Hand-over after the visit to a small supplier of school coding kits.

They want a tiny four-wheeled robot kit that follows printed lines on a desk. Pupils build it in the first lesson and program it for the rest of the term. They expect to sell about 300 a year. Schools buy these by the class set, so this is a cheap product and cost matters a great deal.

What they need:

- **Building:** under 15 minutes, with no soldering and no tools beyond small cross-head screwdrivers.
- **Size:** at most 55 mm wide, 45 mm long and 35 mm high, leads included. It must fit the pockets of their storage tray.
- **Mass:** at most 50 g. It must also carry a plug-in card of up to 10 g on a 2 x 4 header at 2.54 mm pitch.
- **Course:** their printed sheets have a black line 18 to 22 mm wide on white. Joints between sheets are taped, with edges up to 0.5 mm high.
- **Motion:** at least 0.1 m/s until the charge runs out, and it must turn on the spot.
- **Running time:** 3.5 hours on a charge. Their lesson programme averages 0.33 W.
- **Charging:** any standard USB-C cable. Pupils push hard, so allow the 20 N that the standard permits for plugging in.
- **Signals:** robots talk to each other by infrared and show coloured light.
- **Surroundings:** classrooms, 10 to 40 °C, sometimes on a sunny windowsill. It will fall off desks, about 0.75 m onto a hard floor, and should survive that.

The customer packs the kits and sells spares, so a teacher should be able to change a wheel or a drive without sending the robot back. Processes and suppliers are open.

---

### What the desk and the pupils ask for

With its card the robot may weigh 60 g, or 0.59 N. That is a tiny driving load. The hard limits are the 55 x 45 x 35 mm envelope, the 50 g, and a build by pupils without soldering. The larger loads come from hands: 20 N on the USB socket, snaps pressed home, and falls.

### Two motors that do not fit end to end

The usual layout puts two gearmotors on one axle line. A small N20 gearmotor is 25.5 mm long from gearbox face to solder tabs. Two make 51 mm. With 1.2 mm of wall and a 2.6 mm wheel on each side, the width is 58.6 mm, which is too much.

I therefore lay the motors side by side, facing opposite ways. Their axes stand 16 mm apart, one driving the right front wheel and the other the left rear. The other two wheels idle. Driving all four would take two more motors at about 9.4 g each and bring 45 g to about 64 g.

Wheels of 15 mm leave 1 mm between neighbours and put the floor 1.7 mm above the paper. The robot steers by the difference in speed between its sides, so its wheels scrub a little in turns.

### Cell on the motors, board as the lid

The lesson programme needs 0.33 W x 3.5 h = 1.16 Wh. Two AAA cells weigh about 23 g and would bring the robot to about 59 g. A lithium pouch of 3.7 V and 320 mAh would hold 1.18 Wh, only 2 % more than that, and would fall short once aged. To give 1.16 Wh when down to 80 % of its capacity, the pouch needs 1.16 / (0.8 x 3.7) = 0.39 Ah. I use one of 400 mAh, which weighs about 9 g.

Behind the motors, its 25 mm width would make the robot far longer than 45 mm. On top of them it adds only height:

- motors from 2.5 to 12.5 mm above the paper
- stretch-release strip, 0.4 mm
- pouch from 12.9 to 17.9 mm
- leads and their shield up to 19.15 mm
- board from 20.3 to 21.9 mm

This leaves 1.15 mm over the leads, so the pouch can swell by 0.4 mm without touching the board. The board closes the top. A separate cover would add a piece and cover the card's place.

### Torque, speed and grip

The motor is rated for 6 V and 300 rpm, with a 51:1 gearbox. On 3.7 V it runs free at 185 rpm and stalls at 30 mN m; I rate it at a quarter of that, 7.5 mN m. If one wheel carried all 0.59 N with a friction coefficient of 1, it would slip at 0.59 x 7.5 = 4.4 mN m. The wheel therefore slips before the motor is overloaded, also in a turn on the spot.

At 3.0 V, near the end of the charge, the speed is 150 rpm x π x 15 mm / 60 = 118 mm/s, less a few per cent under load.

The gearbox's own plain bearings carry the wheel: a bush in the front plate and, 5.4 mm behind it, a 0.8 mm journal in the middle plate. The load acts 7.2 mm outside the bush, so even the full weight puts only 0.59 x 7.2 / 5.4 = 0.8 N on the journal. That gives about 50 MPa at its root, 3.2 mm away, which steel carries easily in driving. A hard fall would bend it: the wheel's hub meets its recess in the wall only after 0.3 mm, while the journal springs back from only a few hundredths. Before release the hub needs a close bearing in the wall, then a drop test.

Four rigid wheels seldom all stand firmly. The idlers have 2.4 mm bores on 2 mm screws, so they can rise 0.2 mm before they take load. The weight stays mostly on the driven diagonal.

### One printed tub

At 300 a year, a mould for a tub with side slots, lips and undercut snaps would not pay. I print the chassis in PETG with its floor on the bed. PLA is more brittle in a snap and softens too soon for a sunny windowsill. The wheels are printed in PETG as well.

Layers part more easily than they bend, so the motor snaps must not be upright hooks. Each finger runs horizontally: 2.2 mm thick, about 12 mm long and cut free of the floor. It swings sideways by 0.55 mm as the can passes. As a beam 10.65 mm long to the middle of the barb, it strains 1.5 x 2.2 x 0.55 / 10.65² = 1.6 %, along its layers and only for a moment.

A rib 0.2 mm behind the end cap stops the motor sliding inward while its screw is started. That screw is one of the gearbox's own, moved to the outside of the wall. The wall is thinned to 1.2 mm there, so 2.8 mm of the 4 mm screw reaches into the gearbox.

### Wheels that find their own place

The driven wheel pushes onto the D-shaft until its key meets the end of the flat. It then stands 0.4 mm off the wall, with no gauge needed.

The idler's M2 x 8 screw is tightened until its tip meets the flat floor of a blind hole. The wheel keeps 0.6 mm of end play however tight the screw is. The screw forms its own thread over 4.8 mm of PETG, or 2.4 diameters.

### Holding the board against a USB plug

The board is 36 x 35.8 x 1.6 mm, in FR4. Its right edge tucks under a fixed lip. Its left edge snaps past another, and the wall springs 0.4 mm. Four screws would hold it too, but would double the kit's screw count and take up board area.

Lips do not stop a forward push, so a key in the left wall enters a notch in the board. With the board fully to the right, 0.4 mm of straight edge bears over 1.6 mm of thickness: 20 / (0.4 x 1.6) = 31 MPa. That is high for printed PETG, with little left for a rough print or repeated pushes. It stays open: the key and its notch must be made deeper before release, then tested.

### Reading a line 18 to 22 mm wide

Three reflectance sensors sit under the board, 11.5 mm apart. The outer centres are 0.5 mm outside the edges of the widest line and 2.5 mm outside those of the narrowest. Their faces are 20.3 − 2.9 = 17.4 mm above the paper, within the 10 to 25 mm that this lensed type suits. Each looks down its own shaft in the nose, which keeps out side light. Their emitters are pulsed so that the firmware can subtract daylight.

### Leads and electrical protection

Motors and cell come with two-way plugs, so nobody solders. Each motor's pair leaves through a window in the side wall and loops up to an upright socket. A stalled motor draws 0.22 A; the sockets take 1 A. The cell's pair crosses the pouch in a lane under the upper shield, clear of the board's pins, and leaves by the right window. Fish paper separates the pouch from the open gearboxes. A resettable fuse follows the cell's socket.

The tape holds the pouch on about 110 mm² of the two can flats. In a fall of 500 g, 9.1 g pulls with 45 N, or 0.41 MPa.

### Building and repair

1. Take one screw from each gearbox. Slant each motor in shaft first, swing its tail down until it clicks, and refit the screw through the wall.
2. Pass each motor's plug through the window at its tail and the cell's plug through the right window, then press the cell lightly onto the motors.
3. Tuck in the board, snap it down and plug in the motors.
4. Push on the driven wheels and screw on the idlers.
5. Plug in the cell.

Wheels come off from outside. Changing a motor means pulling off its wheel, taking out its screw and the board, pulling the tape out to the rear and lifting off the cell.

### Check against the brief

- **Size:** met. 49.8 mm over the axle screws, 39.2 mm long over nose and rear wheels, about 30.5 mm over the lead loops.
- **Mass:** met by estimate, 45 g; weigh the first one.
- **Card, 10 g:** met. The drive torque is enough. Bare holes would take no card, so the board's assembler solders in a 2 x 4 pin header. Its tails are trimmed to 0.7 mm under the board, which leaves 1.45 mm to the shield on the pouch.
- **Speed:** to be tested at the end of the charge. By calculation it is about 0.115 m/s at 3.0 V, but below about 2.6 V it would fall short. The cell's protection board therefore cuts off at 3.0 V.
- **Turning on the spot:** torque suffices; grip to be tested.
- **Running time:** to be tested. By calculation the pouch holds 0.4 x 3.7 = 1.48 Wh, 28 % more than the lessons need. Down to 80 % of its capacity it still has 2 % in hand; older than that, it will fall short and the pouch must be replaced.
- **Line:** the spacing suits both widths; the signal is to be tested. Confirm the sensor's footprint before ordering boards.
- **Taped edges:** met for clearance: 1.7 mm when level, and about 0.9 mm under the nose's left corner when the rear wheels stand on a joint and the front idler's play is taken up. The hard treads' grip is to be tested.
- **USB-C:** the largest standard plug, 12.35 x 6.5 mm, has room in a cut-out of 12.75 x 6.9 mm. Charging from both A-to-C and C-to-C cables is to be tested; the latter needs a 5.1 kΩ resistor from each CC contact to ground, which the circuit notes don't show yet. The 20 N is not met for certain until the key is deepened and tested.
- **Infrared and lamps:** the board carries an infrared emitter, a receiver and four coloured lamps along its front edge. The range is to be tested, and so is the light down to 3.0 V, where blue fades first.
- **Temperature and falls:** to be tested; falls are not met until the driven wheels' hubs have a close bearing in the wall. Sun that softens PLA is too hot for charging a lithium pouch, so a thermistor under the board, 1.6 mm over the bare pouch, stops the charger before the pouch passes 45 °C. Whether it follows the pouch closely enough, and still lets it charge in a 40 °C room, is to be tested.
- **Building:** four screws and no soldering; the 15 minutes are to be tested with pupils.
- **Repair:** met for the wheels, which come off from outside. A motor change is to be tested: the pouch must be lifted off without bending it, and needs fresh tape. A levered pouch can catch fire, so the tape is a stretch-release strip, pulled out to the rear by the bare end that stands up behind the pouch; its hold in a fall is to be tested.
- **Volume and cost:** printing suits 300 a year; not costed, which has to be done before release.

design.py (build123d, millimetres) builds the pieces and their assembly, and ends with product, the parts list, where each made piece names the folder of its shop programs. Its other words: bodies: what moves as one, the first standing still; joins: how the copies of a body hold; joints: a tree, each at 0 in the pose drawn; holds_by: the pair that keeps a setting, or hand, or load; stops: copies that meet at the end of a range; couples: gears, screws, belts and cables; rolls: how it runs on the floor; cables: drawn only; order: each copy with the way it comes from, and how far; show: about six seconds of the product at work; along: threaded on before the wire is fixed; yearly: how many are made in a year; spec: the ratings, loads, sizes and flows of such a product; turn: leaves its place by turning; drives: what moves each axis. Part 1 of 2:

FILE: design.py
"""A four-wheeled line-following robot kit. +x is forward, +y the robot's left; the origin lies on the floor between the axles."""

import math

from build123d import *


# Wheels and axles
WHEEL_D, WHEEL_T, WHEEL_EDGE_R = 15, 2.6, 0.7
AXLE_X, AXLE_Z = 8, WHEEL_D / 2
WHEEL_Y = 20.6  # inner face
DRIVEN_BORE, RIB_D, RIB_L, RIB_ANGLES, WHEEL_GRIP = 3.3, 0.9, 2.1, (210, 330), 0.2  # two crush ribs wedge the shaft against the bore's flat
HUB_D, HUB_PLAY = 5.2, 0.3  # a driven wheel's hub runs in a recess of the wall and seats on the end of the shaft's flat
IDLER_BORE, IDLER_END_PLAY = 2.4, 0.4  # the bore's play leaves the weight on the driven wheels
AXLE_SCREW_D, AXLE_SCREW_L, AXLE_HEAD_D, AXLE_HEAD_H = 2, 8, 3.5, 1.3  # JIS B 1111 pan head M2
AXLE_HEAD_Y = WHEEL_Y + WHEEL_T + IDLER_END_PLAY
LEAD_IN = 0.3
PLAY = 0.2  # round the board, and across a motor's seat

# N20 gearmotor: the origin is the middle of the gearbox face, the shaft points to +z
MOTOR_W, MOTOR_H, GEARBOX_L, MOTOR_L = 12, 10, 9, 24
SHAFT_D, SHAFT_L, SHAFT_FLAT, FLAT_FROM = 3, 10, 2.5, 1.5
BOSS_D, BOSS_H, TAIL_D, TAIL_H = 3.9, 0.6, 5, 1.2
TAB_X, TAB_W, TAB_L, TAB_T = 3.5, 1.5, 1.5, 0.3
PLATE_T, PLATE_TOPS = 0.8, (0, -5.1, -8.2)
PILLAR_D, PILLARS = 2.5, ((3.6, 3), (-3.6, -3))
MOUNT_X = 4.5  # the two M1.6 mounting holes, which this robot leaves empty
GEAR_SCREW_D, GEAR_SCREW_L, GEAR_HEAD_D, PILLAR_TAP = 1.6, 4, 2.6, 4.8
CAN_WALL, CAP_T = 0.5, 1.2
ROTOR_SHAFT_D, ROTOR_D, ROTOR_Z, COMMUTATOR_D = 1, 8.2, (-18.5, -12), 2
ROTOR_BUSH_D, ROTOR_BUSH_L, ROTOR_BUSH_Z = 2.6, 1, (-9.4, -24.8)
RUN_FIT = 0.04
MODULE, SHIFT, BACKLASH = 0.15, 0.25, 0.02
STAGES = ((15, 32), (14, 33), (13, 35), (10, 38))  # pinion and wheel from the rotor on, 51.45:1
WHEEL_Z = ((-7.8, -7), (-4.9, -3.9), (-3.6, -2.6), (-2.3, -0.9))
PINION_Z = ((-8.1, -6.8), (-7, -3.8), (-3.9, -2.4), (-2.6, -0.9))
PIN_D, PIN_ANGLES = 0.8, (145, -35)
GEAR_PINS = [Vector(MODULE * sum(STAGES[2 * k]) / 2, 0).rotate(Axis.Z, a) for k, a in enumerate(PIN_ANGLES)]
MOTOR_Y = 14.8  # gearbox face
HUB_L = WHEEL_Y - MOTOR_Y - FLAT_FROM
FLAT_TURNS = (7, 2)  # teeth of the output gear by which each shaft's flat stands rearward of upright

# Board
BOARD_REAR, BOARD_FRONT, BOARD_HALF, BOARD_T, BOARD_R = -12.4, 23.4, 18, 1.6, 1
BOARD_Z = 20.3
BOARD_TOP = BOARD_Z + BOARD_T
KEY_X = (3.9, 5.7)  # a key under the left lip, nearly in line with the USB plug, takes its push
KEYWAY_X, KEYWAY_Y, KEYWAY_R = (KEY_X[0] - PLAY, KEY_X[1] + PLAY), 17, 0.5
PLUG_PITCH, HEADER_PITCH, LAMP_PITCH, LAMP_X = 1.25, 2.54, 7.5, 20.7
SENSOR_X, SENSOR_PITCH = 18.8, 11.5  # the outer sensors straddle a line of 18 to 22
# x, y and angle of the parts that are pieces or need holes
USB_AT, BUTTON_AT, SWITCH_AT = (-9.6, 12.2, -90), (-10, 2.5, -90), (-10.4, -7.6, -90)
FRONT_SOCKET_AT, REAR_SOCKET_AT, ISP_AT, CELL_SOCKET_AT = (12.5, 15.3, 0), (-0.8, -15.3, 180), (-2.8, -11.6, 180), (-10.1, -12.8, 0)
EMITTER_AT, RECEIVER_AT, HEADER_AT = (15.3, 0, -90), (11.8, -0.2, -90), (6.15, 0, 0)
THERMISTOR_AT = (0, 8.5, 0)  # under the board, over the part of the pouch that no shield covers
SENSORS_AT = [(SENSOR_X, k * SENSOR_PITCH, 90) for k in (1, 0, -1)]
SOCKET_HOLE, EMITTER_HOLE, HEADER_HOLE = 0.5, 0.9, 1

# Molex PicoBlade 53047, 53048 and 51021: the origin is the middle of the pin row
SOCKET_END, SOCKET_BACK, SOCKET_FRONT, SOCKET_H, SOCKET_WALL, SOCKET_FLOOR = 1.5, 1.15, 2.05, 4.2, 0.5, 1.2
PIN_T, PIN_W, PIN_TOP, PIN_TAIL = 0.32, 0.6, 3.7, 2.3
PLUG_TOP, PLUG_FLANGE, PLUG_GRIP = 5.7, 0.5, 0.02
SIDE_AXIS_Z, SIDE_BACK = 1.45, 1.05  # side-entry socket: height of its pins, and its body behind their tails

# USB Type-C receptacle, 16 pins
USB_W, USB_H, USB_L, USB_MOUTH = 8.94, 3.26, 7.3, (8.34, 2.56)
USB_LEG_X, USB_LEGS, USB_SLOT_W = 4.32, ((3.13, 1.7), (-1.05, 1.2)), 0.6
USB_PEG_X, USB_PEG_Y, USB_PEG_HOLE = 2.89, 2.6, 0.65
USB_PLUG, USB_PLUG_GAP = (12.35, 6.5), 0.45  # the largest overmould that USB Type-C allows, and its gap to the mouth
USB_TAILS = [side * x for side in (-1, 1) for x in (0.25, 0.75, 1.25, 1.75, 2.45, 3.25)]

# Push button, slide switch and optical parts
BUTTON, BUTTON_KEY, BUTTON_H, BUTTON_TRAVEL = (6, 3.5, 3.5), (2.9, 1.4), 5, 0.25
SWITCH, SWITCH_KNOB, SWITCH_TRAVEL, SWITCH_PITCH = (6.7, 2.8, 1.4), (1.4, 1.2), 1.5, 2.5
COVER_T = 0.2
EMITTER_D, EMITTER_H, EMITTER_LIFT = 3, 5.3, 0.4
RECEIVER, RECEIVER_LENS_X, RECEIVER_PITCH = (6.8, 3, 2.3), 1.9, 1.27  # Vishay Heimdall
SENSOR, SENSOR_LENS_X, SENSOR_LEADS = (7.6, 4.1, 2.9), 1.9, (3.1, 1.1)  # Optek OPB733TR
LAMPS, LAMP, LAMP_WINDOW = 4, (3.5, 3.5, 1.9), 2.8
THERMISTOR = (1.6, 0.8, 0.8)
CARD_PIN_W, CARD_PIN_TOP = 0.64, 8.5

# Cell
CELL_W, CELL_HALF, CELL_T, CELL_TAPE_Y = 25, 17, 5, 12
CELL_R, TERRACE_T, TAPE_TOP, SEAM_Z = 1.2, 2.8, 4.6, 3.6
CELL_PLAY = 0.5  # the least gap between pouch and chassis
SHIELD_T, SHIELD_W, LOWER_SHIELD_L, UPPER_SHIELD_L = 0.25, 23, 10, 22
CELL_TAPE = (22, 10, 0.4)
CELL_PULL_X, CELL_PULL_H = -13.4, 5  # the tape's bare end, turned up behind the cell
CELL_REAR = BOARD_REAR - PLAY + CELL_PLAY
CELL_X = CELL_REAR + CELL_W / 2
MOTOR_TOP = AXLE_Z + MOTOR_H / 2
CELL_Z = MOTOR_TOP + CELL_TAPE[2]
WIRE_D, BEND_R = 1, 3.5
# The cell's leads cross it side by side, in a lane that has no pin or part above it
LANE, LANE_R, LANE_W = ((-11.3, 11), (-11.3, 6.5), (2.9, -7.7), (2.9, -14), (1.3, -18)), 6, 2.4

# Chassis
FLOOR_T, WALL, FOOT_CHAMFER = 0.8, 2, 0.8
FLOOR_Z = AXLE_Z - MOTOR_H / 2
BED_Z = FLOOR_Z - FLOOR_T
WALL_TOP = BOARD_TOP + 1.2
INNER_Y = BOARD_HALF + PLAY
TUB_REAR, TUB_FRONT, TUB_HALF, REAR_R = -15.3, 15, INNER_Y + WALL, 4
SEAT_X = AXLE_X + (MOTOR_W + PLAY) / 2
SPINE_X = 2 * AXLE_X - SEAT_X
REAR_BAY_Y = 16.1  # the rear motor's room between the corners
NOSE_FRONT, NOSE_TOP, NOSE_R, NOSE_WALL, NOSE_CHAMFER = 23.7, 19.9, 1, 1.4, 0.3
BAFFLE_TOP, BAFFLE_T, APERTURE = 18.7, 1.2, (6, 9.4)
SCOOP_HALF, SCOOP_Z, SCOOP_R = 16.9, 10.9, 8.5
WINDOW_W, WINDOW_Z, WINDOW_R = 6, (14.7, 19.7), 0.8
SLOT_W, SLOT_RISE = BOSS_D + LEAD_IN, 7.2
NOTCH_X, NOTCH_Z = (-12.6, -7.7), BOARD_TOP - 0.4
RIGHT_LIP_X, RIGHT_LIP_Y, LEFT_LIP_X, LEFT_LIP_Y = (1.5, 7.3), 17.1, (1.8, 7.8), 17.4
LEFT_LIP_Z, LIP_RAMP = BOARD_TOP + 0.5, 0.5  # the lip's crest, and the width of the ramp above it
LEDGE_Y, LEDGE_FRONT, REST_Y = 17.2, -9.5, (15.2, 17)
SPINE_Y, FINGER_T, FINGER_TOP, BARB, BARB_L, SLIT = 12.4, 2.2, 11.1, 0.65, 3, 0.5
TAIL_RIB_H, TAIL_RIB_LEAN = 2, 0.5
IDLER_BOSS_W, IDLER_BOSS_Y, IDLER_PILOT = 4.2, 13.6, 1.7
THRUST_D, THRUST_H = 6, 0.2
SCREW_LAND, SCREW_WELL_D = FLAT_FROM - HUB_PLAY, 3.4  # wall under the motor screw's head, and a well for the 3 mm blade of a PH0 driver

UP, DOWN = (Align.CENTER, Align.CENTER, Align.MIN), (Align.CENTER, Align.CENTER, Align.MAX)


def block(x, y, z, mode=Mode.ADD):
    """A box between two values on each axis."""
    with Locations((min(x), min(y), min(z))):
        Box(abs(x[1] - x[0]), abs(y[1] - y[0]), abs(z[1] - z[0]), align=Align.MIN, mode=mode)


def rod(d, z, at=(0, 0), mode=Mode.ADD):
    """An upright cylinder between two heights."""
    with Locations((*tuple(at)[:2], min(z))):
        Cylinder(d / 2, abs(z[1] - z[0]), align=UP, mode=mode)


def prism(plane, corners, span, mode=Mode.ADD):
    """A polygon on a plane, drawn out between two offsets from it."""
    with BuildSketch(plane.offset(min(span))) as outline:
        with BuildLine():
            Polyline(*corners, close=True)
        make_face()
    extrude(outline.sketch, amount=abs(span[1] - span[0]), dir=plane.z_dir, mode=mode)


def both(half):
    return -half, half


def row(count, pitch):
    return [(k - (count - 1) / 2) * pitch for k in range(count)]


def seat(side):
    """The frame of a gearmotor: side -1 is the front one, with its shaft to the right; +1 the rear one."""
    return Plane((-side * AXLE_X, side * MOTOR_Y, AXLE_Z), x_dir=(-side, 0, 0), z_dir=(0, side, 0))


def axle(x, side, y):
    """A frame on an axle, y from the middle, with z pointing outward."""
    return Plane((x, side * y, AXLE_Z), x_dir=(-side, 0, 0), z_dir=(0, side, 0))


def spot(at, z=BOARD_TOP):
    return Location((at[0], at[1], z), (0, 0, at[2]))


# ---------------------------------------------------------------- printed pieces

def make_chassis():
    with BuildPart() as nose:
        with BuildSketch(Plane.XY.offset(BED_Z)):
            with Locations((NOSE_FRONT / 2, 0)):
                RectangleRounded(NOSE_FRONT, 2 * BOARD_HALF, NOSE_R)
        extrude(amount=NOSE_TOP - BED_Z)
        chamfer(nose.edges().group_by(Axis.Z)[0], FOOT_CHAMFER)
        chamfer(nose.edges().group_by(Axis.Z)[-1], NOSE_CHAMFER)

    with BuildPart() as chassis:
        with BuildSketch(Plane.XY.offset(BED_Z)) as plan:
            with Locations(((TUB_REAR + TUB_FRONT) / 2, 0)):
                Rectangle(TUB_FRONT - TUB_REAR, 2 * TUB_HALF)
            fillet(plan.vertices().group_by(Axis.X)[0], REAR_R)
            fillet(plan.vertices().group_by(Axis.X)[-1], WALL)
        extrude(amount=WALL_TOP - BED_Z)
        chamfer(chassis.edges().group_by(Axis.Z)[0], FOOT_CHAMFER)
        add(nose)

        # Motor bay, and the board's room above the nose; the rear corners curl round the board
        with BuildSketch(Plane.XY.offset(FLOOR_Z)) as bay:
            with Locations(((BOARD_REAR - PLAY + SEAT_X) / 2, 0)):
                Rectangle(SEAT_X - BOARD_REAR + PLAY, 2 * INNER_Y)
            fillet(bay.vertices().group_by(Axis.X)[0], BOARD_R)
            Rectangle(2 * SEAT_X, 2 * REAR_BAY_Y)
        extrude(amount=WALL_TOP, mode=Mode.SUBTRACT)
        block((0, NOSE_FRONT), both(INNER_Y), (NOSE_TOP, WALL_TOP), Mode.SUBTRACT)

        # Scoop in the rear wall
        with BuildSketch(Plane.YZ.offset(TUB_REAR)):
            with Locations((0, SCOOP_Z)):
                RectangleRounded(2 * SCOOP_HALF, 2 * WALL_TOP, SCOOP_R, align=(Align.CENTER, Align.MIN))
        extrude(amount=BOARD_REAR - PLAY - TUB_REAR, mode=Mode.SUBTRACT)

        # Three light shafts that shade the line sensors
        shaft_x, shaft_y = (SEAT_X + NOSE_WALL, NOSE_FRONT - NOSE_WALL), BOARD_HALF - NOSE_WALL
        block(shaft_x, both(shaft_y), (FLOOR_Z, NOSE_TOP), Mode.SUBTRACT)
        block((SEAT_X, shaft_x[0]), both(REST_Y[0]), (BAFFLE_TOP, NOSE_TOP), Mode.SUBTRACT)
        block(shaft_x, both(REST_Y[1]), (BAFFLE_TOP, NOSE_TOP), Mode.SUBTRACT)  # room for the board's outer capacitors
        for y in both(SENSOR_PITCH / 2):
            block(shaft_x, (y - BAFFLE_T / 2, y + BAFFLE_T / 2), (FLOOR_Z, BAFFLE_TOP))
        with BuildSketch(Plane.XY.offset(BED_Z)):
            with Locations(*[at[:2] for at in SENSORS_AT]):
                RectangleRounded(*APERTURE, NOSE_R)
        extrude(amount=FLOOR_T, mode=Mode.SUBTRACT)

        # The floor is slit, so that the snap fingers bend along their layers
        block(both(SPINE_X + SLIT), both(SPINE_Y), (BED_Z, FLOOR_Z), Mode.SUBTRACT)

        for side in (-1, 1):
            motor_x, wall = -side * AXLE_X, (side * INNER_Y, side * TUB_HALF)
            # A thrust pad keeps the idler's rim off the wall
            with Locations(axle(-motor_x, side, TUB_HALF)):
                rod(THRUST_D, (0, THRUST_H))
            # N20 seat, 12.2 wide: a pad for the gearbox face, a spine beside it and a saddle under the can
            block((-side * SPINE_X, -side * SEAT_X), (side * MOTOR_Y, wall[0]), (FLOOR_Z, MOTOR_TOP))
            block(both(SPINE_X), (side * SPINE_Y, wall[0]), (FLOOR_Z, AXLE_Z))
            with BuildSketch(seat(side).offset(CAP_T - MOTOR_L)):
                with Locations((SLIT / 2, -MOTOR_H * 3 / 8)):
                    Rectangle(MOTOR_W + PLAY - SLIT, MOTOR_H / 4)
                Circle((MOTOR_W + PLAY) / 2, mode=Mode.SUBTRACT)
            extrude(amount=WALL)
            # Snap finger, whose barb closes over the round of the can
            tip = AXLE_X - MOTOR_W / 2 + BARB
            catch = AXLE_Z + math.sqrt((MOTOR_W / 2) ** 2 - (MOTOR_W / 2 - BARB) ** 2) + 0.05
            finger = (-side * (SPINE_X - FINGER_T), -side * SPINE_X)
            block(finger, (side * SPINE_Y, side * SLIT / 2), (BED_Z, FINGER_TOP))
            block(finger, (side * SPINE_Y, wall[0]), (FLOOR_Z, FINGER_TOP))
            prism(Plane.XZ, [(finger[1], FINGER_TOP), (finger[1] + side * LEAD_IN, FINGER_TOP), (finger[1], FINGER_TOP - LEAD_IN)], (-side * (SLIT / 2 + BARB_L), -side * MOTOR_Y), Mode.SUBTRACT)
            prism(Plane.XZ, [(finger[1], catch - 1.2), (-side * tip, catch), (finger[1], FINGER_TOP)], (-side * SLIT / 2, -side * (SLIT / 2 + BARB_L)))
            # Slot in which the shaft comes through the wall and drops to its place
            with BuildSketch(seat(side)):
                with Locations((0, SLOT_RISE / 2)):
                    SlotCenterToCenter(SLOT_RISE, SLOT_W, rotation=90)
            extrude(amount=WHEEL_Y - MOTOR_Y, mode=Mode.SUBTRACT)
            # Recess for the wheel's hub, which runs out into the well of the gearbox's lower screw
            with BuildSketch(seat(side).offset(SCREW_LAND)):
                Circle(HUB_D / 2 + HUB_PLAY)
                SlotCenterPoint(Vector(PILLARS[1]) / 2, PILLARS[1], SCREW_WELL_D)
            extrude(amount=WHEEL_Y - MOTOR_Y, mode=Mode.SUBTRACT)
            with Locations(seat(side).location * Pos(*PILLARS[1], SCREW_LAND)):
                CounterSinkHole(GEAR_SCREW_D / 2 + 0.05, GEAR_HEAD_D / 2, SCREW_LAND, 90)
            # Idler's boss, whose foot runs on as a rib that backs the other motor's end cap
            tail, rib, high = MOTOR_L - MOTOR_Y + PLAY, FLOOR_Z + TAIL_RIB_H, AXLE_Z + IDLER_BOSS_W / 2
            profile = [(INNER_Y, FLOOR_Z), (tail, FLOOR_Z), (tail + TAIL_RIB_LEAN, rib), (IDLER_BOSS_Y, rib), (IDLER_BOSS_Y, high), (INNER_Y, high)]
            prism(Plane.YZ, [(side * y, z) for y, z in profile], [x - motor_x for x in both(IDLER_BOSS_W / 2)])
            # The M2 screw forms its thread and is tightened on the pilot's flat floor, which sets the idler's end play
            with Locations(axle(-motor_x, side, TUB_HALF + THRUST_H)):
                CounterSinkHole(IDLER_PILOT / 2, IDLER_PILOT / 2 + LEAD_IN, TUB_HALF + THRUST_H - AXLE_HEAD_Y + AXLE_SCREW_L, 90)
            # Window for the leads; a groove inside the wall leads the motor's pair down past the cell
            with BuildSketch(axle(0, side, INNER_Y)):
                with Locations((0, sum(WINDOW_Z) / 2 - AXLE_Z)):
                    RectangleRounded(WINDOW_W, WINDOW_Z[1] - WINDOW_Z[0], WINDOW_R)
            extrude(amount=WALL, mode=Mode.SUBTRACT)
            prism(Plane.YZ, [(wall[0], FINGER_TOP), (side * (INNER_Y + WALL / 2), MOTOR_TOP), (side * (INNER_Y + WALL / 2), WINDOW_Z[0] + WINDOW_R), (wall[0], WINDOW_Z[0] + WINDOW_R)], both(WINDOW_W / 2), Mode.SUBTRACT)
            # The board lies on a ledge in the rear corner and on a pad on the nose's rear wall
            prism(Plane.YZ, [(wall[0], BOARD_Z), (side * LEDGE_Y, BOARD_Z), (side * LEDGE_Y, NOSE_TOP), (wall[0], NOSE_TOP - INNER_Y + LEDGE_Y)], (BOARD_REAR - PLAY, LEDGE_FRONT))
            block((SEAT_X, shaft_x[0]), [side * y for y in REST_Y], (NOSE_TOP, BOARD_Z))

        # Lips over the board: its right edge is tucked under the one, its left edge snaps past the other
        prism(Plane.YZ, [(-INNER_Y, BOARD_TOP), (-RIGHT_LIP_Y, WALL_TOP - LEAD_IN), (-RIGHT_LIP_Y, WALL_TOP), (-INNER_Y, WALL_TOP)], RIGHT_LIP_X)
        prism(Plane.YZ, [(INNER_Y, BOARD_TOP), (LEFT_LIP_Y, LEFT_LIP_Z), (LEFT_LIP_Y + LIP_RAMP, WALL_TOP), (INNER_Y, WALL_TOP)], LEFT_LIP_X)
        for x, way in zip(LEFT_LIP_X, (1, -1)):
            prism(Plane.XY, [(x, INNER_Y), (x, LEFT_LIP_Y), (x + way * 0.6, LEFT_LIP_Y)], (BOARD_TOP, WALL_TOP), Mode.SUBTRACT)
        # Key for the notch in the board's left edge
        prism(Plane.YZ, [(INNER_Y, BOARD_Z - INNER_Y + LEFT_LIP_Y), (LEFT_LIP_Y, BOARD_Z), (LEFT_LIP_Y, LEFT_LIP_Z), (INNER_Y, LEFT_LIP_Z)], KEY_X)

        # Notch for the cell's plug, and room for the overmould of a USB Type-C plug
        block(NOTCH_X, (-TUB_HALF, -SCOOP_HALF), (NOTCH_Z, WALL_TOP), Mode.SUBTRACT)
        with Locations(spot(USB_AT) * Pos(0, PLAY - USB_L / 2 - USB_PLUG_GAP, USB_H / 2)):
            Box(USB_PLUG[0] + 2 * PLAY, USB_L, USB_PLUG[1] + 2 * PLAY, align=(Align.CENTER, Align.MAX, Align.CENTER), mode=Mode.SUBTRACT)
    return chassis.part


def wheel_disc():
    """A plain disc that stands on its inner face."""
    with BuildPart(mode=Mode.PRIVATE) as disc:
        Cylinder(WHEEL_D / 2, WHEEL_T, align=UP)
        fillet(disc.edges().sort_by(Axis.Z)[-1], WHEEL_EDGE_R)
        chamfer(disc.edges().sort_by(Axis.Z)[0], LEAD_IN)
    return disc.part


def wheel_bore(d, mouth):
    """A bore through the wheel, with a lead-in at its inner end."""
    rod(d, (mouth, WHEEL_T), mode=Mode.SUBTRACT)
    with Locations((0, 0, mouth)):
        Cone(d / 2 + LEAD_IN, d / 2, LEAD_IN, align=UP, mode=Mode.SUBTRACT)


def make_driven_wheel():
    with BuildPart() as wheel:
        add(wheel_disc())
        rod(HUB_D, (-HUB_L, 0))
        wheel_bore(DRIVEN_BORE, -HUB_L)
        # N20 D-shaft, 3 across and 2.5 over the flat; the key's square end is the wheel's stop
        block(both(SHAFT_D / 2), (SHAFT_FLAT - SHAFT_D / 2, DRIVEN_BORE / 2 + LEAD_IN), (-HUB_L, WHEEL_T))
        with Locations(*[Vector((SHAFT_D + RIB_D) / 2 - WHEEL_GRIP, 0, WHEEL_T - RIB_L).rotate(Axis.Z, angle) for angle in RIB_ANGLES]):
            Cylinder(RIB_D / 2, RIB_L, align=UP)
            Cone(RIB_D / 8, RIB_D / 2, RIB_D, align=DOWN)
    return wheel.part


def make_idler_wheel():
    with BuildPart() as wheel:
        add(wheel_disc())
        wheel_bore(IDLER_BORE, 0)  # runs on the shank of an M2 screw
    return wheel.part


# ---------------------------------------------------------------- board

def make_board():
    with BuildPart() as board:
        with BuildSketch():
            with Locations(((BOARD_REAR + BOARD_FRONT) / 2, 0)):
                RectangleRounded(BOARD_FRONT - BOARD_REAR, 2 * BOARD_HALF, BOARD_R)
            with Locations((sum(KEYWAY_X) / 2, BOARD_HALF)):
                RectangleRounded(KEYWAY_X[1] - KEYWAY_X[0], 2 * (BOARD_HALF - KEYWAY_Y), KEYWAY_R, mode=Mode.SUBTRACT)
            for at, ways in ((FRONT_SOCKET_AT, 2), (REAR_SOCKET_AT, 2), (CELL_SOCKET_AT, 2), (ISP_AT, 6)):
                with Locations(spot(at, 0)), GridLocations(PLUG_PITCH, 0, ways, 1):
                    Circle(SOCKET_HOLE / 2, mode=Mode.SUBTRACT)
            with Locations(spot(EMITTER_AT, 0)), GridLocations(HEADER_PITCH, 0, 2, 1):
                Circle(EMITTER_HOLE / 2, mode=Mode.SUBTRACT)
            with Locations(spot(HEADER_AT, 0)), GridLocations(HEADER_PITCH, HEADER_PITCH, 2, 4):  # 2.54 pin header for the card
                Circle(HEADER_HOLE / 2, mode=Mode.SUBTRACT)
            with Locations(spot(USB_AT, 0)):
                with Locations(*[(x, USB_PEG_Y) for x in both(USB_PEG_X)]):
                    Circle(USB_PEG_HOLE / 2, mode=Mode.SUBTRACT)
                for y, length in USB_LEGS:
                    with Locations(*[(x, y) for x in both(USB_LEG_X)]):
                        SlotOverall(length, USB_SLOT_W, rotation=90, mode=Mode.SUBTRACT)
        extrude(amount=BOARD_T)
    return board.part


# ---------------------------------------------------------------- gearmotor (bought)

def teeth(count, shift, angle):
    """An involute spur gear's outline, with one tooth at that angle."""
    pitch = MODULE * count / 2
    base, root, tip = pitch * math.cos(math.radians(20)), pitch + MODULE * (shift - 1.25), pitch + MODULE * (shift + 0.95)
    involute = lambda r: math.tan(a := math.acos(min(base / r, 1))) - a
    half = (MODULE * (math.pi / 2 + 2 * shift * math.tan(math.radians(20))) - BACKLASH / 2) / (2 * pitch) + involute(pitch)
    flank = [(r, half - involute(r)) for r in (root, pitch + MODULE * shift / 2, tip)]
    tooth = [(r, -a) for r, a in flank] + flank[::-1]
    with BuildSketch(mode=Mode.PRIVATE) as outline:
        Polygon(*[Vector(r, 0).rotate(Axis.Z, angle + 360 * k / count + math.degrees(a)) for k in range(count) for r, a in tooth], align=None)
    return outline.sketch


def toothed(stage, driven):
    """Adds the wheel or the pinion of a stage, turned so that the two are in mesh."""
    count, (low, high) = STAGES[stage][driven], (WHEEL_Z if driven else PINION_Z)[stage]
    toward_mate = PIN_ANGLES[stage // 2] + 180 * ((stage + driven) % 2)
    outline = teeth(count, -SHIFT, toward_mate + 180 / count) if driven else teeth(count, SHIFT, toward_mate)
    extrude(Pos(0, 0, low) * outline, amount=high - low)


def can_section(inset, z):
    with BuildSketch(Plane.XY.offset(z), mode=Mode.PRIVATE) as section:
        Circle(MOTOR_W / 2 - inset)
        Rectangle(MOTOR_W, MOTOR_H - 2 * inset, mode=Mode.INTERSECT)
    return section.sketch


def make_gearbox_frame():
    front, middle, rear = PLATE_TOPS
    with BuildPart() as frame:
        with BuildSketch(*[Plane.XY.offset(z) for z in PLATE_TOPS]):
            RectangleRounded(MOTOR_W, MOTOR_H, 0.6)
        extrude(amount=-PLATE_T)
        for at in PILLARS:
            rod(PILLAR_D, (rear, front), at)
            rod(PILLAR_D + 0.3, (rear, middle - PLATE_T), at)
        with Locations(*PILLARS):
            CounterSinkHole(GEAR_SCREW_D / 2, GEAR_HEAD_D / 2, PILLAR_TAP, 90)
        with GridLocations(2 * MOUNT_X, 0, 2, 1):
            Hole(GEAR_SCREW_D / 2, PLATE_T)
        rod(BOSS_D - 0.3, (front - PLATE_T, front), mode=Mode.SUBTRACT)
        rod(PIN_D + RUN_FIT, (middle - PLATE_T, middle), mode=Mode.SUBTRACT)
        rod(MODULE * (STAGES[1][0] + 4), (middle - PLATE_T, middle), GEAR_PINS[0], Mode.SUBTRACT)
        rod(BOSS_D, (rear - PLATE_T, rear), mode=Mode.SUBTRACT)
        rod(PIN_D, (rear, front), GEAR_PINS[0])
        rod(PIN_D, (middle, front), GEAR_PINS[1])
        rod(PIN_D + 0.6, (middle, WHEEL_Z[2][0] - RUN_FIT), GEAR_PINS[1])
    return frame.part


def make_output_bush():
    with BuildPart() as bush:
        rod(BOSS_D, (0, BOSS_H))
        rod(BOSS_D - 0.3, (-PLATE_T, 0))
        Hole((SHAFT_D + RUN_FIT) / 2)
    return bush.part


def make_output_shaft():
    with BuildPart() as shaft:
        rod(SHAFT_D, (WHEEL_Z[3][1], SHAFT_L))
        chamfer(shaft.edges().sort_by(Axis.Z)[-1], LEAD_IN)
        block(both(SHAFT_D), (SHAFT_FLAT - SHAFT_D / 2, SHAFT_D), (FLAT_FROM, SHAFT_L), Mode.SUBTRACT)
        with Locations((0, 0, SHAFT_L)):  # the turning centre
            Cone(0, 0.2, 0.15, align=DOWN, mode=Mode.SUBTRACT)
        toothed(3, True)
        rod(PIN_D, (PLATE_TOPS[1] - PLATE_T, WHEEL_Z[3][0]))
    return shaft.part


def compound_gear(stage):
    with BuildPart() as gear:
        toothed(stage, True)
        toothed(stage + 1, False)
        rod(PIN_D + RUN_FIT, (-GEARBOX_L, 0), mode=Mode.SUBTRACT)
    return gear.part


def make_first_gear():
    return compound_gear(0)


def make_second_gear():
    return compound_gear(1)


def make_third_gear():
    return compound_gear(2)


def make_motor_pinion():
    with BuildPart() as pinion:
        toothed(0, False)
        rod(ROTOR_SHAFT_D, PINION_Z[0], mode=Mode.SUBTRACT)
    return pinion.part


def make_motor_can():
    length = MOTOR_L - GEARBOX_L - CAP_T
    with BuildPart() as can:
        extrude(can_section(0, -GEARBOX_L), amount=-length)
        fillet(can.edges().group_by(Axis.Z)[-1], 0.4)
        extrude(can_section(CAN_WALL, -GEARBOX_L - CAN_WALL), amount=-length, mode=Mode.SUBTRACT)
        rod(BOSS_D, (-GEARBOX_L, ROTOR_BUSH_Z[0] + ROTOR_BUSH_L))
        rod(ROTOR_BUSH_D, (-MOTOR_L, 0), mode=Mode.SUBTRACT)
        with Locations(*[(x, y, sum(ROTOR_Z) / 2) for x in both(2) for y in both(MOTOR_H / 2)]):  # dimples that set the magnets
            Box(0.8, 0.4, 5, mode=Mode.SUBTRACT)
    return can.part


def make_magnet():
    with BuildPart() as magnet:
        with BuildSketch(Plane.XY.offset(ROTOR_Z[0] - 1)):
            Circle(MOTOR_W / 2 - CAN_WALL)
            Circle(ROTOR_D / 2 + 0.2, mode=Mode.SUBTRACT)
            Rectangle(MOTOR_W, 0.7 * MOTOR_H, align=(Align.MIN, Align.CENTER), mode=Mode.INTERSECT)
        extrude(amount=ROTOR_Z[1] - ROTOR_Z[0] + 2)
    return magnet.part


def make_armature():  # three poles
    with BuildPart() as armature:
        with BuildSketch(Plane.XY.offset(ROTOR_Z[0])):
            Circle(ROTOR_D / 2)
            Circle(ROTOR_D / 2 - 0.6, mode=Mode.SUBTRACT)
            with PolarLocations(ROTOR_D / 2, 3, 60):
                Rectangle(2, 1.2, mode=Mode.SUBTRACT)
            with PolarLocations(0, 3):
                Rectangle(ROTOR_D / 2 - 0.3, 1.2, align=(Align.MIN, Align.CENTER))
            Circle(1.1)
        extrude(amount=ROTOR_Z[1] - ROTOR_Z[0])
        rod(ROTOR_SHAFT_D, (ROTOR_BUSH_Z[1], PINION_Z[0][1]))
    return armature.part


def make_winding():  # three coils and the commutator
    with BuildPart() as winding:
        with BuildSketch(Plane.XY.offset(ROTOR_Z[0] - 1.2)):
            with PolarLocations(2.1, 3):
                RectangleRounded(1.8, 3.4, 0.5)
        extrude(amount=ROTOR_Z[1] - ROTOR_Z[0] + 2.4)
        with PolarLocations(2.1, 3), Locations((0, 0, ROTOR_Z[0])):
            Box(2, 1.2, ROTOR_Z[1] - ROTOR_Z[0], align=UP, mode=Mode.SUBTRACT)
        rod(2 * COMMUTATOR_D, (ROTOR_Z[0] - 1.6, ROTOR_Z[0] - 1.2))
        rod(COMMUTATOR_D, (CAP_T - MOTOR_L + 0.2, ROTOR_Z[0] - 1.6))
        rod(ROTOR_SHAFT_D, (-MOTOR_L, 0), mode=Mode.SUBTRACT)
    return winding.part


def make_rotor_bush():
    with BuildPart() as bush:
        rod(ROTOR_BUSH_D, (0, ROTOR_BUSH_L))
        Hole((ROTOR_SHAFT_D + RUN_FIT) / 2)
    return bush.part


def make_end_cap():
    with BuildPart() as cap:
        extrude(can_section(0, -MOTOR_L), amount=CAP_T)
        extrude(can_section(CAN_WALL, CAP_T - MOTOR_L), amount=1.5)
        extrude(can_section(2 * CAN_WALL, CAP_T - MOTOR_L), amount=1.5, mode=Mode.SUBTRACT)
        rod(TAIL_D, (-MOTOR_L - TAIL_H, -MOTOR_L))
        rod(ROTOR_BUSH_D, (ROTOR_BUSH_Z[1], 0), mode=Mode.SUBTRACT)
        with Locations(*[(x, 0, -MOTOR_L) for x in both(TAB_X)]):
            Box(TAB_T, TAB_W, CAP_T, align=UP, mode=Mode.SUBTRACT)
        with Locations(*[(x, 0, -MOTOR_L) for x in both(MOTOR_W / 2)]):  # notches into which the can is crimped
            Box(2 * CAN_WALL, 2, CAP_T / 2, align=UP, mode=Mode.SUBTRACT)
    return cap.part


def make_brush():  # solder tab and brush leaf
    leaf = (CAP_T - MOTOR_L + 0.6, CAP_T - MOTOR_L + 1.4)
    with BuildPart() as brush:
        block((TAB_X - TAB_T / 2, TAB_X + TAB_T / 2), both(TAB_W / 2), (-MOTOR_L - TAB_L, leaf[1]))
        block((TAB_X - TAB_T / 2, TAB_X + TAB_T / 2), (0, COMMUTATOR_D / 2 + 0.1), leaf)
        block((-0.5, TAB_X), (COMMUTATOR_D / 2, COMMUTATOR_D / 2 + 0.1), leaf)
        with Locations((TAB_X, 0, -MOTOR_L - TAB_L / 2)):
            Cylinder(0.35, TAB_T, rotation=(0, 90, 0), mode=Mode.SUBTRACT)
    return brush.part


def cross_recess(top, across, depth):
    for plane in (Plane.XZ, Plane.YZ):
        prism(plane, [(-across / 2, top), (across / 2, top), (across / 6, top - depth), (-across / 6, top - depth)], both(across / 9), Mode.SUBTRACT)


def make_gearbox_screw():  # the origin is the top of its countersunk head
    with BuildPart() as screw:
        rod(GEAR_SCREW_D, (-GEAR_SCREW_L, 0))
        Cone(GEAR_SCREW_D / 2, GEAR_HEAD_D / 2, (GEAR_HEAD_D - GEAR_SCREW_D) / 2, align=DOWN)
        cross_recess(0, 1.7, 0.8)
    return screw.part


def make_axle_screw():
    with BuildPart() as screw:
        rod(AXLE_HEAD_D, (0, AXLE_HEAD_H))
        fillet(screw.edges().sort_by(Axis.Z)[-1], 0.55)
        rod(AXLE_SCREW_D, (-AXLE_SCREW_L, 0))
        chamfer(screw.edges().sort_by(Axis.Z)[0], 0.25)
        cross_recess(AXLE_HEAD_H, 2.4, 1)
        with Locations((0, 0, AXLE_HEAD_H)):
            Cone(0.2, 0.65, 1, align=DOWN, mode=Mode.SUBTRACT)
    return screw.part


# ---------------------------------------------------------------- cell and plugs (bought)

def make_cell():
    with BuildPart() as cell:
        block((CELL_REAR, CELL_REAR + CELL_W), both(CELL_HALF), (0, CELL_T))
        fillet(cell.edges().filter_by(Axis.Y), CELL_R)
        block((CELL_REAR, CELL_REAR + CELL_W), (CELL_TAPE_Y, CELL_HALF), (TERRACE_T, CELL_T), Mode.SUBTRACT)
        with Locations(*[(CELL_X + x, 0, SEAM_Z) for x in both(CELL_W / 2)]):  # the edges of its folded seams
            Box(0.3, 2 * CELL_HALF, 0.2, mode=Mode.SUBTRACT)
    return cell.part


def make_cell_protection():  # the protection board, taped onto the pouch's sealed end
    with BuildPart() as end:
        block((CELL_REAR + 0.1, CELL_REAR + CELL_W - 0.1), (CELL_TAPE_Y, CELL_HALF - 0.2), (TERRACE_T, TAPE_TOP))
        fillet(end.edges().filter_by(Axis.Y).group_by(Axis.Z)[-1], CELL_R)
    return end.part


def make_cell_tape():  # holds the cell by its face, on the flats of both motor cans, until its bare end is pulled to the rear
    length, width, thick = CELL_TAPE
    with BuildPart() as tape:
        block((CELL_PULL_X, length / 2), both(width / 2), (0, thick))
        block((CELL_PULL_X, CELL_PULL_X + thick), both(width / 2), (0, CELL_PULL_H))
    return tape.part


def make_lower_shield():  # keeps the pouch off an open gearbox
    with BuildPart() as shield:
        Box(SHIELD_W, LOWER_SHIELD_L, SHIELD_T, align=UP)
    return shield.part


def lane():
    with BuildLine(mode=Mode.PRIVATE) as middle:
        FilletPolyline(*LANE, radius=LANE_R)
    return middle.wire()


def make_upper_shield():  # stuck down over the leads: it keeps them in their lane, and the board's pins off them and the pouch
    way = lane()
    with BuildPart() as shield:
        with BuildSketch() as sheet:
            with Locations((CELL_X, UPPER_SHIELD_L / 2 - CELL_HALF)):
                Rectangle(SHIELD_W, UPPER_SHIELD_L)
        extrude(amount=SHIELD_T)
        with BuildSketch():
            trace(way.edges(), LANE_W + 2 * SHIELD_T)
            add(sheet.sketch, mode=Mode.INTERSECT)
        extrude(amount=WIRE_D + SHIELD_T, dir=(0, 0, 1))
        with BuildSketch():
            trace(way.edges(), LANE_W)
        extrude(amount=WIRE_D, dir=(0, 0, 1), mode=Mode.SUBTRACT)
    return shield.part


def socket_half(ways):
    return (ways - 1) * PLUG_PITCH / 2 + SOCKET_END


def socket(ways):
    half = socket_half(ways)
    with BuildPart() as housing:
        block(both(half), (-SOCKET_BACK, SOCKET_FRONT), (0, SOCKET_H))
        block(both(half - SOCKET_WALL), (SOCKET_WALL - SOCKET_BACK, SOCKET_FRONT - SOCKET_WALL), (SOCKET_FLOOR, SOCKET_H), Mode.SUBTRACT)
        chamfer(housing.faces().sort_by(Axis.Z)[-1].inner_wires()[0].edges(), 0.2)
        block(both(half - 0.9), (0, SOCKET_FRONT), (SOCKET_H - 1.2, SOCKET_H), Mode.SUBTRACT)
        for x in {2: [0], 6: both(2 * PLUG_PITCH)}[ways]:  # latch windows
            block((x - 0.5, x + 0.5), (-SOCKET_BACK, 0), (1.8, 2.9), Mode.SUBTRACT)
        if ways == 2:  # sunk panel round the window
            block(both(half - SOCKET_WALL), (-SOCKET_BACK, 0.1 - SOCKET_BACK), (1.4, SOCKET_H - 0.6), Mode.SUBTRACT)
        for x in row(ways, PLUG_PITCH):
            block((x - 0.3, x + 0.3), (-SOCKET_BACK, -0.5), (0, 0.4), Mode.SUBTRACT)
            block((x - 0.3, x + 0.3), (SOCKET_FRONT - 0.6, SOCKET_FRONT), (0, 0.3), Mode.SUBTRACT)
            block((x - PIN_T / 2, x + PIN_T / 2), both(PIN_T / 2), (0, SOCKET_FLOOR), Mode.SUBTRACT)
    return housing.part


def make_motor_socket():
    return socket(2)


def make_programming_socket():
    return socket(6)


def make_socket_pin():
    with BuildPart() as pin:
        block(both(PIN_T / 2), both(PIN_W / 2), (SOCKET_FLOOR, PIN_TOP))
        chamfer(pin.edges().group_by(Axis.Z)[-1].filter_by(Axis.X), 0.2)
        block(both(PIN_T / 2), both(PIN_T / 2), (-PIN_TAIL, SOCKET_FLOOR))
    return pin.part


SIDE_ENTRY = Location((0, -0.25, SIDE_AXIS_Z), (90, 0, 0))  # the upright socket's frame, laid down with its mouth to -y


def make_cell_socket():
    with BuildPart() as housing:
        add(SIDE_ENTRY * socket(2))
        for x in both(socket_half(2) - SOCKET_WALL / 2):  # feet, and cheeks beside the bent tails
            block((x - SOCKET_WALL / 2, x + SOCKET_WALL / 2), (SIDE_ENTRY.position.Y - SOCKET_H, SIDE_BACK), (0, SIDE_AXIS_Z - SOCKET_BACK))
            block((x - SOCKET_WALL / 2, x + SOCKET_WALL / 2), (SIDE_ENTRY.position.Y, SIDE_BACK), (0, SIDE_AXIS_Z + SOCKET_FRONT - 0.8))
    return housing.part


def make_bent_pin():
    with BuildPart() as pin:
        block(both(PIN_T / 2), both(PIN_T / 2), (-PIN_TAIL, SIDE_AXIS_Z + PIN_T / 2))
        block(both(PIN_T / 2), (SIDE_ENTRY.position.Y - PIN_TOP, 0), (SIDE_AXIS_Z - PIN_T / 2, SIDE_AXIS_Z + PIN_T / 2))
    return pin.part


def make_plug():
    half, neck = socket_half(2), PLUG_TOP - PLUG_FLANGE
    with BuildPart() as plug:
        block(both(half - SOCKET_WALL + PLUG_GRIP), (SOCKET_WALL - SOCKET_BACK - PLUG_GRIP, SOCKET_FRONT - SOCKET_WALL + PLUG_GRIP), (SOCKET_FLOOR, neck))
        chamfer(plug.edges().group_by(Axis.Z)[0], 0.2)
        block(both(half), (-SOCKET_BACK, SOCKET_FRONT - SOCKET_WALL), (neck, PLUG_TOP))
        for x in row(2, PLUG_PITCH):
            block((x - 0.45, x + 0.45), (0, SOCKET_FRONT - 0.1), (SOCKET_H - 1.1, PLUG_TOP))  # lances, which key it
            block((x - PIN_T / 2, x + PIN_T / 2), both(PIN_W / 2), (SOCKET_FLOOR, PLUG_TOP), Mode.SUBTRACT)
            rod(WIRE_D + 0.05, (SOCKET_H, PLUG_TOP), (x, 0), Mode.SUBTRACT)
    return plug.part

# ---------------------------------------------------------------- parts on the board (bought)

def usb_section(width, height, y):
    with BuildSketch(Plane.XZ.offset(-y), mode=Mode.PRIVATE) as section:
        with Locations((0, USB_H / 2)):
            RectangleRounded(width, height, 0.42 * height)
    return section.sketch


def make_usb_shell():  # the mouth is at -y
    with BuildPart() as shell:
        extrude(usb_section(USB_W, USB_H, USB_L / 2), amount=USB_L)
        for x in both(USB_LEG_X):
            for y, length in USB_LEGS:  # each leg is lanced out of the side
                block((x - 0.6, x + 0.6), (y - length / 2 - 0.2, y + length / 2 + 0.2), (0, USB_H / 3), Mode.SUBTRACT)
                block((x - 0.15, x + 0.15), (y - length / 2 + 0.2, y + length / 2 - 0.2), (-1, USB_H / 2))
        extrude(usb_section(*USB_MOUTH, USB_L / 2), amount=USB_L, mode=Mode.SUBTRACT)
        for x in both(1.9):  # where it is staked to the insert
            block((x - 0.7, x + 0.7), (USB_L / 2 - 0.9, USB_L / 2), (USB_H / 2, USB_H), Mode.SUBTRACT)
            block((x - 0.6, x + 0.6), (USB_L / 2 - 1.7, USB_L / 2 - 1.4), (USB_H / 2, USB_H), Mode.SUBTRACT)
        block(both(3.6), (USB_L / 2 - 1.8, USB_L / 2), (0, 0.9), Mode.SUBTRACT)
    return shell.part


def make_usb_insert():
    with BuildPart() as insert:
        extrude(usb_section(*USB_MOUTH, USB_L / 2), amount=1.8)
        block(both(3.6), (USB_L / 2 - 1.8, USB_L / 2), (0, 0.9))
        block(both(3.35), (1 - USB_L / 2, USB_L / 2), (USB_H / 2 - 0.35, USB_H / 2 + 0.35))  # tongue
        for x in both(USB_PEG_X):
            rod(USB_PEG_HOLE - 0.1, (-0.7, 0), (x, USB_PEG_Y))
    return insert.part


def make_usb_contacts():  # their solder tails
    with BuildPart() as contacts:
        for x in USB_TAILS:
            block((x - 0.1, x + 0.1), (USB_L / 2, USB_L / 2 + 0.8), (0, 0.15))
    return contacts.part


def make_button_body():
    length, width, height = BUTTON
    with BuildPart() as body:
        Box(length, width, height, align=UP)
        block(both(BUTTON_KEY[0] / 2 + 0.45), both(BUTTON_KEY[1] / 2 + 0.45), (height - 0.6 - BUTTON_TRAVEL, height), Mode.SUBTRACT)
        with BuildSketch(Plane.XY.offset(height)):  # stakes over the cover
            with GridLocations(length - 1.2, 0, 2, 1):
                SlotOverall(2.4, 0.8, rotation=90)
        extrude(amount=COVER_T + 0.3)
    return body.part


def make_button_cover():
    length, width, height = BUTTON
    with BuildPart() as cover:
        with BuildSketch(Plane.XY.offset(height)):
            RectangleRounded(length, width, 0.3)
            Rectangle(BUTTON_KEY[0] + 0.1, BUTTON_KEY[1] + 0.1, mode=Mode.SUBTRACT)
            with GridLocations(length - 1.2, 0, 2, 1):
                SlotOverall(2.4, 0.8, rotation=90, mode=Mode.SUBTRACT)
        extrude(amount=COVER_T)
    return cover.part


def make_button_lead():
    with BuildPart() as lead:
        block((BUTTON[0] / 2, BUTTON[0] / 2 + 1), both(0.4), (0, 0.25))
        block((BUTTON[0] / 2, BUTTON[0] / 2 + 0.25), both(0.4), (0, 1.4))
    return lead.part


def make_button_key():
    with BuildPart() as key:
        block(both(BUTTON_KEY[0] / 2), both(BUTTON_KEY[1] / 2), (BUTTON[2], BUTTON_H))
        fillet(key.edges().group_by(Axis.Z)[-1], 0.2)
        block(both(BUTTON_KEY[0] / 2 + 0.4), both(BUTTON_KEY[1] / 2 + 0.4), (BUTTON[2] - 0.6, BUTTON[2]))
    return key.part


def make_switch_body():  # the knob is at -y
    length, width, height = SWITCH
    reach = (SWITCH_KNOB[0] + SWITCH_TRAVEL) / 2
    with BuildPart() as body:
        Box(length, width, height, align=UP)
        block(both(reach + 1), (0.4 - width / 2, width / 2 - 0.4), (0.4, height), Mode.SUBTRACT)
        block(both(reach + 0.05), (-width / 2, 0), (0.4, height), Mode.SUBTRACT)
    return body.part


def make_switch_cover():
    length, width, height = SWITCH
    with BuildPart() as cover:
        block(both(length / 2 + COVER_T), both(width / 2), (0, height + COVER_T))
        block(both(length / 2), both(width / 2), (0, height), Mode.SUBTRACT)
        with Locations(*[(x, y, 0) for x in both(length / 2) for y in both(width / 2)]):
            Box(1.2, 1.1, 2 * height, align=UP, mode=Mode.SUBTRACT)
        with Locations((0, 0, height + COVER_T)), GridLocations(SWITCH_TRAVEL, 0, 2, 1):  # detents
            Hole(0.25, COVER_T / 2)
        with BuildSketch(Plane.XY.offset(height + COVER_T)):  # stiffening bead
            with Locations((0, width / 2 - 0.45)):
                SlotOverall(4, 0.35)
        extrude(amount=-COVER_T / 2, mode=Mode.SUBTRACT)
        prism(Plane.XY, [(-1.5, -width / 2), (-1.1, 0.35 - width / 2), (1.1, 0.35 - width / 2), (1.5, -width / 2)], (height, height + COVER_T), Mode.SUBTRACT)  # relief over the knob
    return cover.part


def make_switch_lead():
    with BuildPart() as lead:
        block(both(0.2), (SWITCH[1] / 2, SWITCH[1] / 2 + 1.2), (0, 0.2))
    return lead.part


def make_switch_slider():
    length, width, height = SWITCH
    with BuildPart() as slider:
        block(both(SWITCH_KNOB[0] / 2), (-width / 2 - SWITCH_KNOB[1], 0), (0.45, height - 0.05))
        chamfer(slider.edges().filter_by(Axis.Z).group_by(Axis.Y)[0], 0.2)
        block(both(SWITCH_KNOB[0] / 2 + 1), (0.45 - width / 2, width / 2 - 0.45), (0.4, height))
    return slider.part


def make_emitter():
    with BuildPart() as emitter:
        rod(EMITTER_D, (EMITTER_LIFT, EMITTER_LIFT + EMITTER_H))
        fillet(emitter.edges().sort_by(Axis.Z)[-1], EMITTER_D / 2 - 0.05)
        rod(EMITTER_D + 0.5, (EMITTER_LIFT, EMITTER_LIFT + 1))
        for x in row(2, HEADER_PITCH):
            block((x - 0.25, x + 0.25), both(0.25), (-PIN_TAIL, EMITTER_LIFT))
            block((x - 0.3, x + 0.3), both(0.5), (0, EMITTER_LIFT))  # stand-off on the lead
    return emitter.part


def make_receiver():
    length, width, height = RECEIVER
    with BuildPart() as receiver:
        Box(length, width, height, align=UP)
        for x in both(RECEIVER_LENS_X):
            rod(2.6, (height - 0.4, height), (x, 0), Mode.SUBTRACT)
            with Locations((x, 0, height - 0.3)):
                Sphere(1.15)
        with Locations(*[(x, 0, 0.6) for x in both(length / 2)]):  # the lead frame's line in each end
            Box(0.2, width - 0.6, 0.2, mode=Mode.SUBTRACT)
    return receiver.part


def make_receiver_lead():
    with BuildPart() as lead:
        block(both(0.25), (-RECEIVER[1] / 2 - 0.2, -RECEIVER[1] / 2), (0, 1.5))
        block(both(0.25), (-RECEIVER[1] / 2 - 0.5, -RECEIVER[1] / 2), (0, 0.2))
    return lead.part


def make_line_sensor():  # emitter and detector in wells of their own
    length, width, height = SENSOR
    with BuildPart() as sensor:
        Box(length, width, height, align=UP)
        for x in both(SENSOR_LENS_X):
            rod(2.3, (height - 1.4, height), (x, 0), Mode.SUBTRACT)
            with Locations((x, 0, height - 1.3)):
                Sphere(1)
        with GridLocations(2 * SENSOR_LEADS[0], 2 * SENSOR_LEADS[1], 2, 2):
            Box(0.6, 0.7, 0.2, align=UP)
    return sensor.part


def make_lamp():  # red, green and blue under one window
    with BuildPart() as lamp:
        Box(*LAMP, align=UP)
        rod(LAMP_WINDOW, (LAMP[2] - 0.3, LAMP[2]), mode=Mode.SUBTRACT)
    return lamp.part


def make_thermistor():
    with BuildPart() as thermistor:
        Box(*THERMISTOR, align=UP)
    return thermistor.part


def make_card_header():  # its tails are trimmed clear of the cell
    with BuildPart() as header:
        Box(2 * HEADER_PITCH, 4 * HEADER_PITCH, HEADER_PITCH, align=UP)
        for x in row(2, HEADER_PITCH):
            for y in row(4, HEADER_PITCH):
                block((x - CARD_PIN_W / 2, x + CARD_PIN_W / 2), (y - CARD_PIN_W / 2, y + CARD_PIN_W / 2), (-PIN_TAIL, CARD_PIN_TOP))
    return header.part


# ---------------------------------------------------------------- assembly

SIDES = (-1, 1)  # the front motor drives the right side, the rear motor the left
MOTORS = [seat(side).location for side in SIDES]
OUTPUTS = [place * Rot(0, 0, -side * turns * 360 / STAGES[3][1]) for side, place, turns in zip(SIDES, MOTORS, FLAT_TURNS)]
MOTOR_SOCKETS = [spot(FRONT_SOCKET_AT), spot(REAR_SOCKET_AT)]
PLUGS = [*MOTOR_SOCKETS, spot(CELL_SOCKET_AT) * SIDE_ENTRY]

if __name__ == "__main__":
    gearbox_frame, output_bush, output_shaft = make_gearbox_frame(), make_output_bush(), make_output_shaft()
    first_gear, second_gear, third_gear, motor_pinion = make_first_gear(), make_second_gear(), make_third_gear(), make_motor_pinion()
    motor_can, magnet, armature, winding = make_motor_can(), make_magnet(), make_armature(), make_winding()
    rotor_bush, end_cap, brush, gearbox_screw = make_rotor_bush(), make_end_cap(), make_brush(), make_gearbox_screw()
    driven_wheel, idler_wheel, axle_screw, lower_shield = make_driven_wheel(), make_idler_wheel(), make_axle_screw(), make_lower_shield()
    motor_socket, socket_pin, bent_pin, plug = make_motor_socket(), make_socket_pin(), make_bent_pin(), make_plug()
    button_lead, switch_lead, receiver_lead, line_sensor = make_button_lead(), make_switch_lead(), make_receiver_lead(), make_line_sensor()
    lamp = make_lamp()
    assembly = Compound(children=[
        Location() * make_chassis(),  # Chassis-1
        *[place * gearbox_frame for place in MOTORS],  # Gearbox frame
        *[place * output_bush for place in MOTORS],  # Output bush
        *[place * output_shaft for place in OUTPUTS],  # Output shaft
        *[place * Pos(GEAR_PINS[1]) * third_gear for place in MOTORS],  # Third gear
        *[place * second_gear for place in MOTORS],  # Second gear
        *[place * Pos(GEAR_PINS[0]) * first_gear for place in MOTORS],  # First gear
        *[place * motor_pinion for place in MOTORS],  # Motor pinion
        *[place * armature for place in MOTORS],  # Armature
        *[place * winding for place in MOTORS],  # Winding
        *[place * motor_can for place in MOTORS],  # Motor can
        *[place * end_cap for place in MOTORS],  # End cap
        *[place * Rot(0, 0, turn) * magnet for place in MOTORS for turn in (0, 180)],  # Magnet
        *[place * Rot(0, 0, turn) * brush for place in MOTORS for turn in (0, 180)],  # Brush
        *[place * Pos(0, 0, z) * rotor_bush for place in MOTORS for z in ROTOR_BUSH_Z],  # Rotor bush
        *[place * Pos(*PILLARS[0]) * gearbox_screw for place in MOTORS],  # Gearbox screw
        *[place * Pos(*PILLARS[1], SCREW_LAND) * gearbox_screw for place in MOTORS],  # Motor screw
        *[place * Pos(0, 0, WHEEL_Y - MOTOR_Y) * driven_wheel for place in OUTPUTS],  # Driven wheel
        *[axle(side * AXLE_X, side, WHEEL_Y).location * idler_wheel for side in SIDES],  # Idler wheel
        *[axle(side * AXLE_X, side, AXLE_HEAD_Y).location * axle_screw for side in SIDES],  # Axle screw
        Location((0, 0, CELL_Z)) * make_cell(),  # Cell-1
        Location((0, 0, CELL_Z)) * make_cell_protection(),  # Cell protection-1
        Location((0, 0, MOTOR_TOP)) * make_cell_tape(),  # Cell tape-1
        *[Location((CELL_X, y, CELL_Z - SHIELD_T)) * lower_shield for y in both(CELL_TAPE[1] / 2 + CELL_PLAY + LOWER_SHIELD_L / 2)],  # Lower shield
        Location((0, 0, CELL_Z + CELL_T)) * make_upper_shield(),  # Upper shield-1
        Location((0, 0, BOARD_Z)) * make_board(),  # Board-1
        *[place * motor_socket for place in MOTOR_SOCKETS],  # Motor socket
        *[place * Pos(x, 0) * socket_pin for place in MOTOR_SOCKETS for x in row(2, PLUG_PITCH)],  # Motor socket pin
        spot(ISP_AT) * make_programming_socket(),  # Programming socket-1
        *[spot(ISP_AT) * Pos(x, 0) * socket_pin for x in row(6, PLUG_PITCH)],  # Programming pin
        spot(CELL_SOCKET_AT) * make_cell_socket(),  # Cell socket-1
        *[spot(CELL_SOCKET_AT) * Pos(x, 0) * bent_pin for x in row(2, PLUG_PITCH)],  # Cell socket pin
        *[place * plug for place in PLUGS],  # Plug
        spot(USB_AT) * make_usb_shell(),  # USB shell-1
        spot(USB_AT) * make_usb_insert(),  # USB insert-1
        spot(USB_AT) * make_usb_contacts(),  # USB contacts-1
        spot(BUTTON_AT) * make_button_body(),  # Button body-1
        spot(BUTTON_AT) * make_button_cover(),  # Button cover-1
        spot(BUTTON_AT) * make_button_key(),  # Button key-1
        *[spot(BUTTON_AT) * Rot(0, 0, turn) * button_lead for turn in (0, 180)],  # Button lead
        spot(SWITCH_AT) * make_switch_body(),  # Switch body-1
        spot(SWITCH_AT) * make_switch_cover(),  # Switch cover-1
        spot(SWITCH_AT) * Pos(-SWITCH_TRAVEL / 2, 0) * make_switch_slider(),  # Switch slider-1
        *[spot(SWITCH_AT) * Pos(x, 0) * switch_lead for x in row(3, SWITCH_PITCH)],  # Switch lead
        spot(EMITTER_AT) * make_emitter(),  # Infrared emitter-1
        spot(RECEIVER_AT) * make_receiver(),  # Infrared receiver-1
        *[spot(RECEIVER_AT) * Pos(x, 0) * receiver_lead for x in row(4, RECEIVER_PITCH)],  # Receiver lead
        *[spot(at, BOARD_Z) * Rot(180, 0, 0) * line_sensor for at in SENSORS_AT],  # Line sensor
        spot(THERMISTOR_AT, BOARD_Z) * Rot(180, 0, 0) * make_thermistor(),  # Thermistor-1
        *[spot((LAMP_X, y, 0)) * lamp for y in row(LAMPS, LAMP_PITCH)],  # Lamp
        spot(HEADER_AT) * make_card_header(),  # Card header-1
    ])

GEARMOTOR = "N20 gearmotor 6 V 300 rpm, gearbox 51:1, stall 0.36 A"
CELL = "LiPo pouch cell 3.7 V 400 mAh, 5 x 25 x 34 with its protection board, cut-off at 3.0 V"
MOTOR_SOCKET, ISP_SOCKET, CELL_SOCKET = "PicoBlade header 53047-0210, 1 A", "PicoBlade header 53047-0610, 1 A", "PicoBlade header 53048-0210, 1 A"
USB, PUSH_BUTTON, SLIDE_SWITCH = "USB-C receptacle 16 pin 5 V 3 A", "tactile switch 3 x 6 x 5, 12 V 50 mA", "slide switch SPDT 12 V 50 mA"
FISH_PAPER = "self-adhesive fish paper 0.25 thick, 23 wide, off the roll"
IR_RECEIVER = "infrared receiver TSOP75338, 38 kHz 3.3 V"
BLACK, GREY, IVORY, STEEL, BRASS, TIN = "#17181b plastic", "#a9adb0 plastic", "#ece6d2 plastic", "stainless steel 304", "brass C360", "chrome"


def bought(name, finish, material, grams=None, **more):
    return {"bought": name, "finish": finish, "material": material, **({"grams": grams} if grams else {}), **more}


def thread(male, d, pitch, at, z):
    return {"male": male, "d": d, "pitch": pitch, "from": [*at, z[0]], "to": [*at, z[1]]}


GEAR_THREAD = [thread(True, GEAR_SCREW_D, 0.35, (0, 0), (-0.5, -GEAR_SCREW_L))]


def copies(name, count, first=1):
    return [f"{name}-{k}" for k in range(first, first + count)]
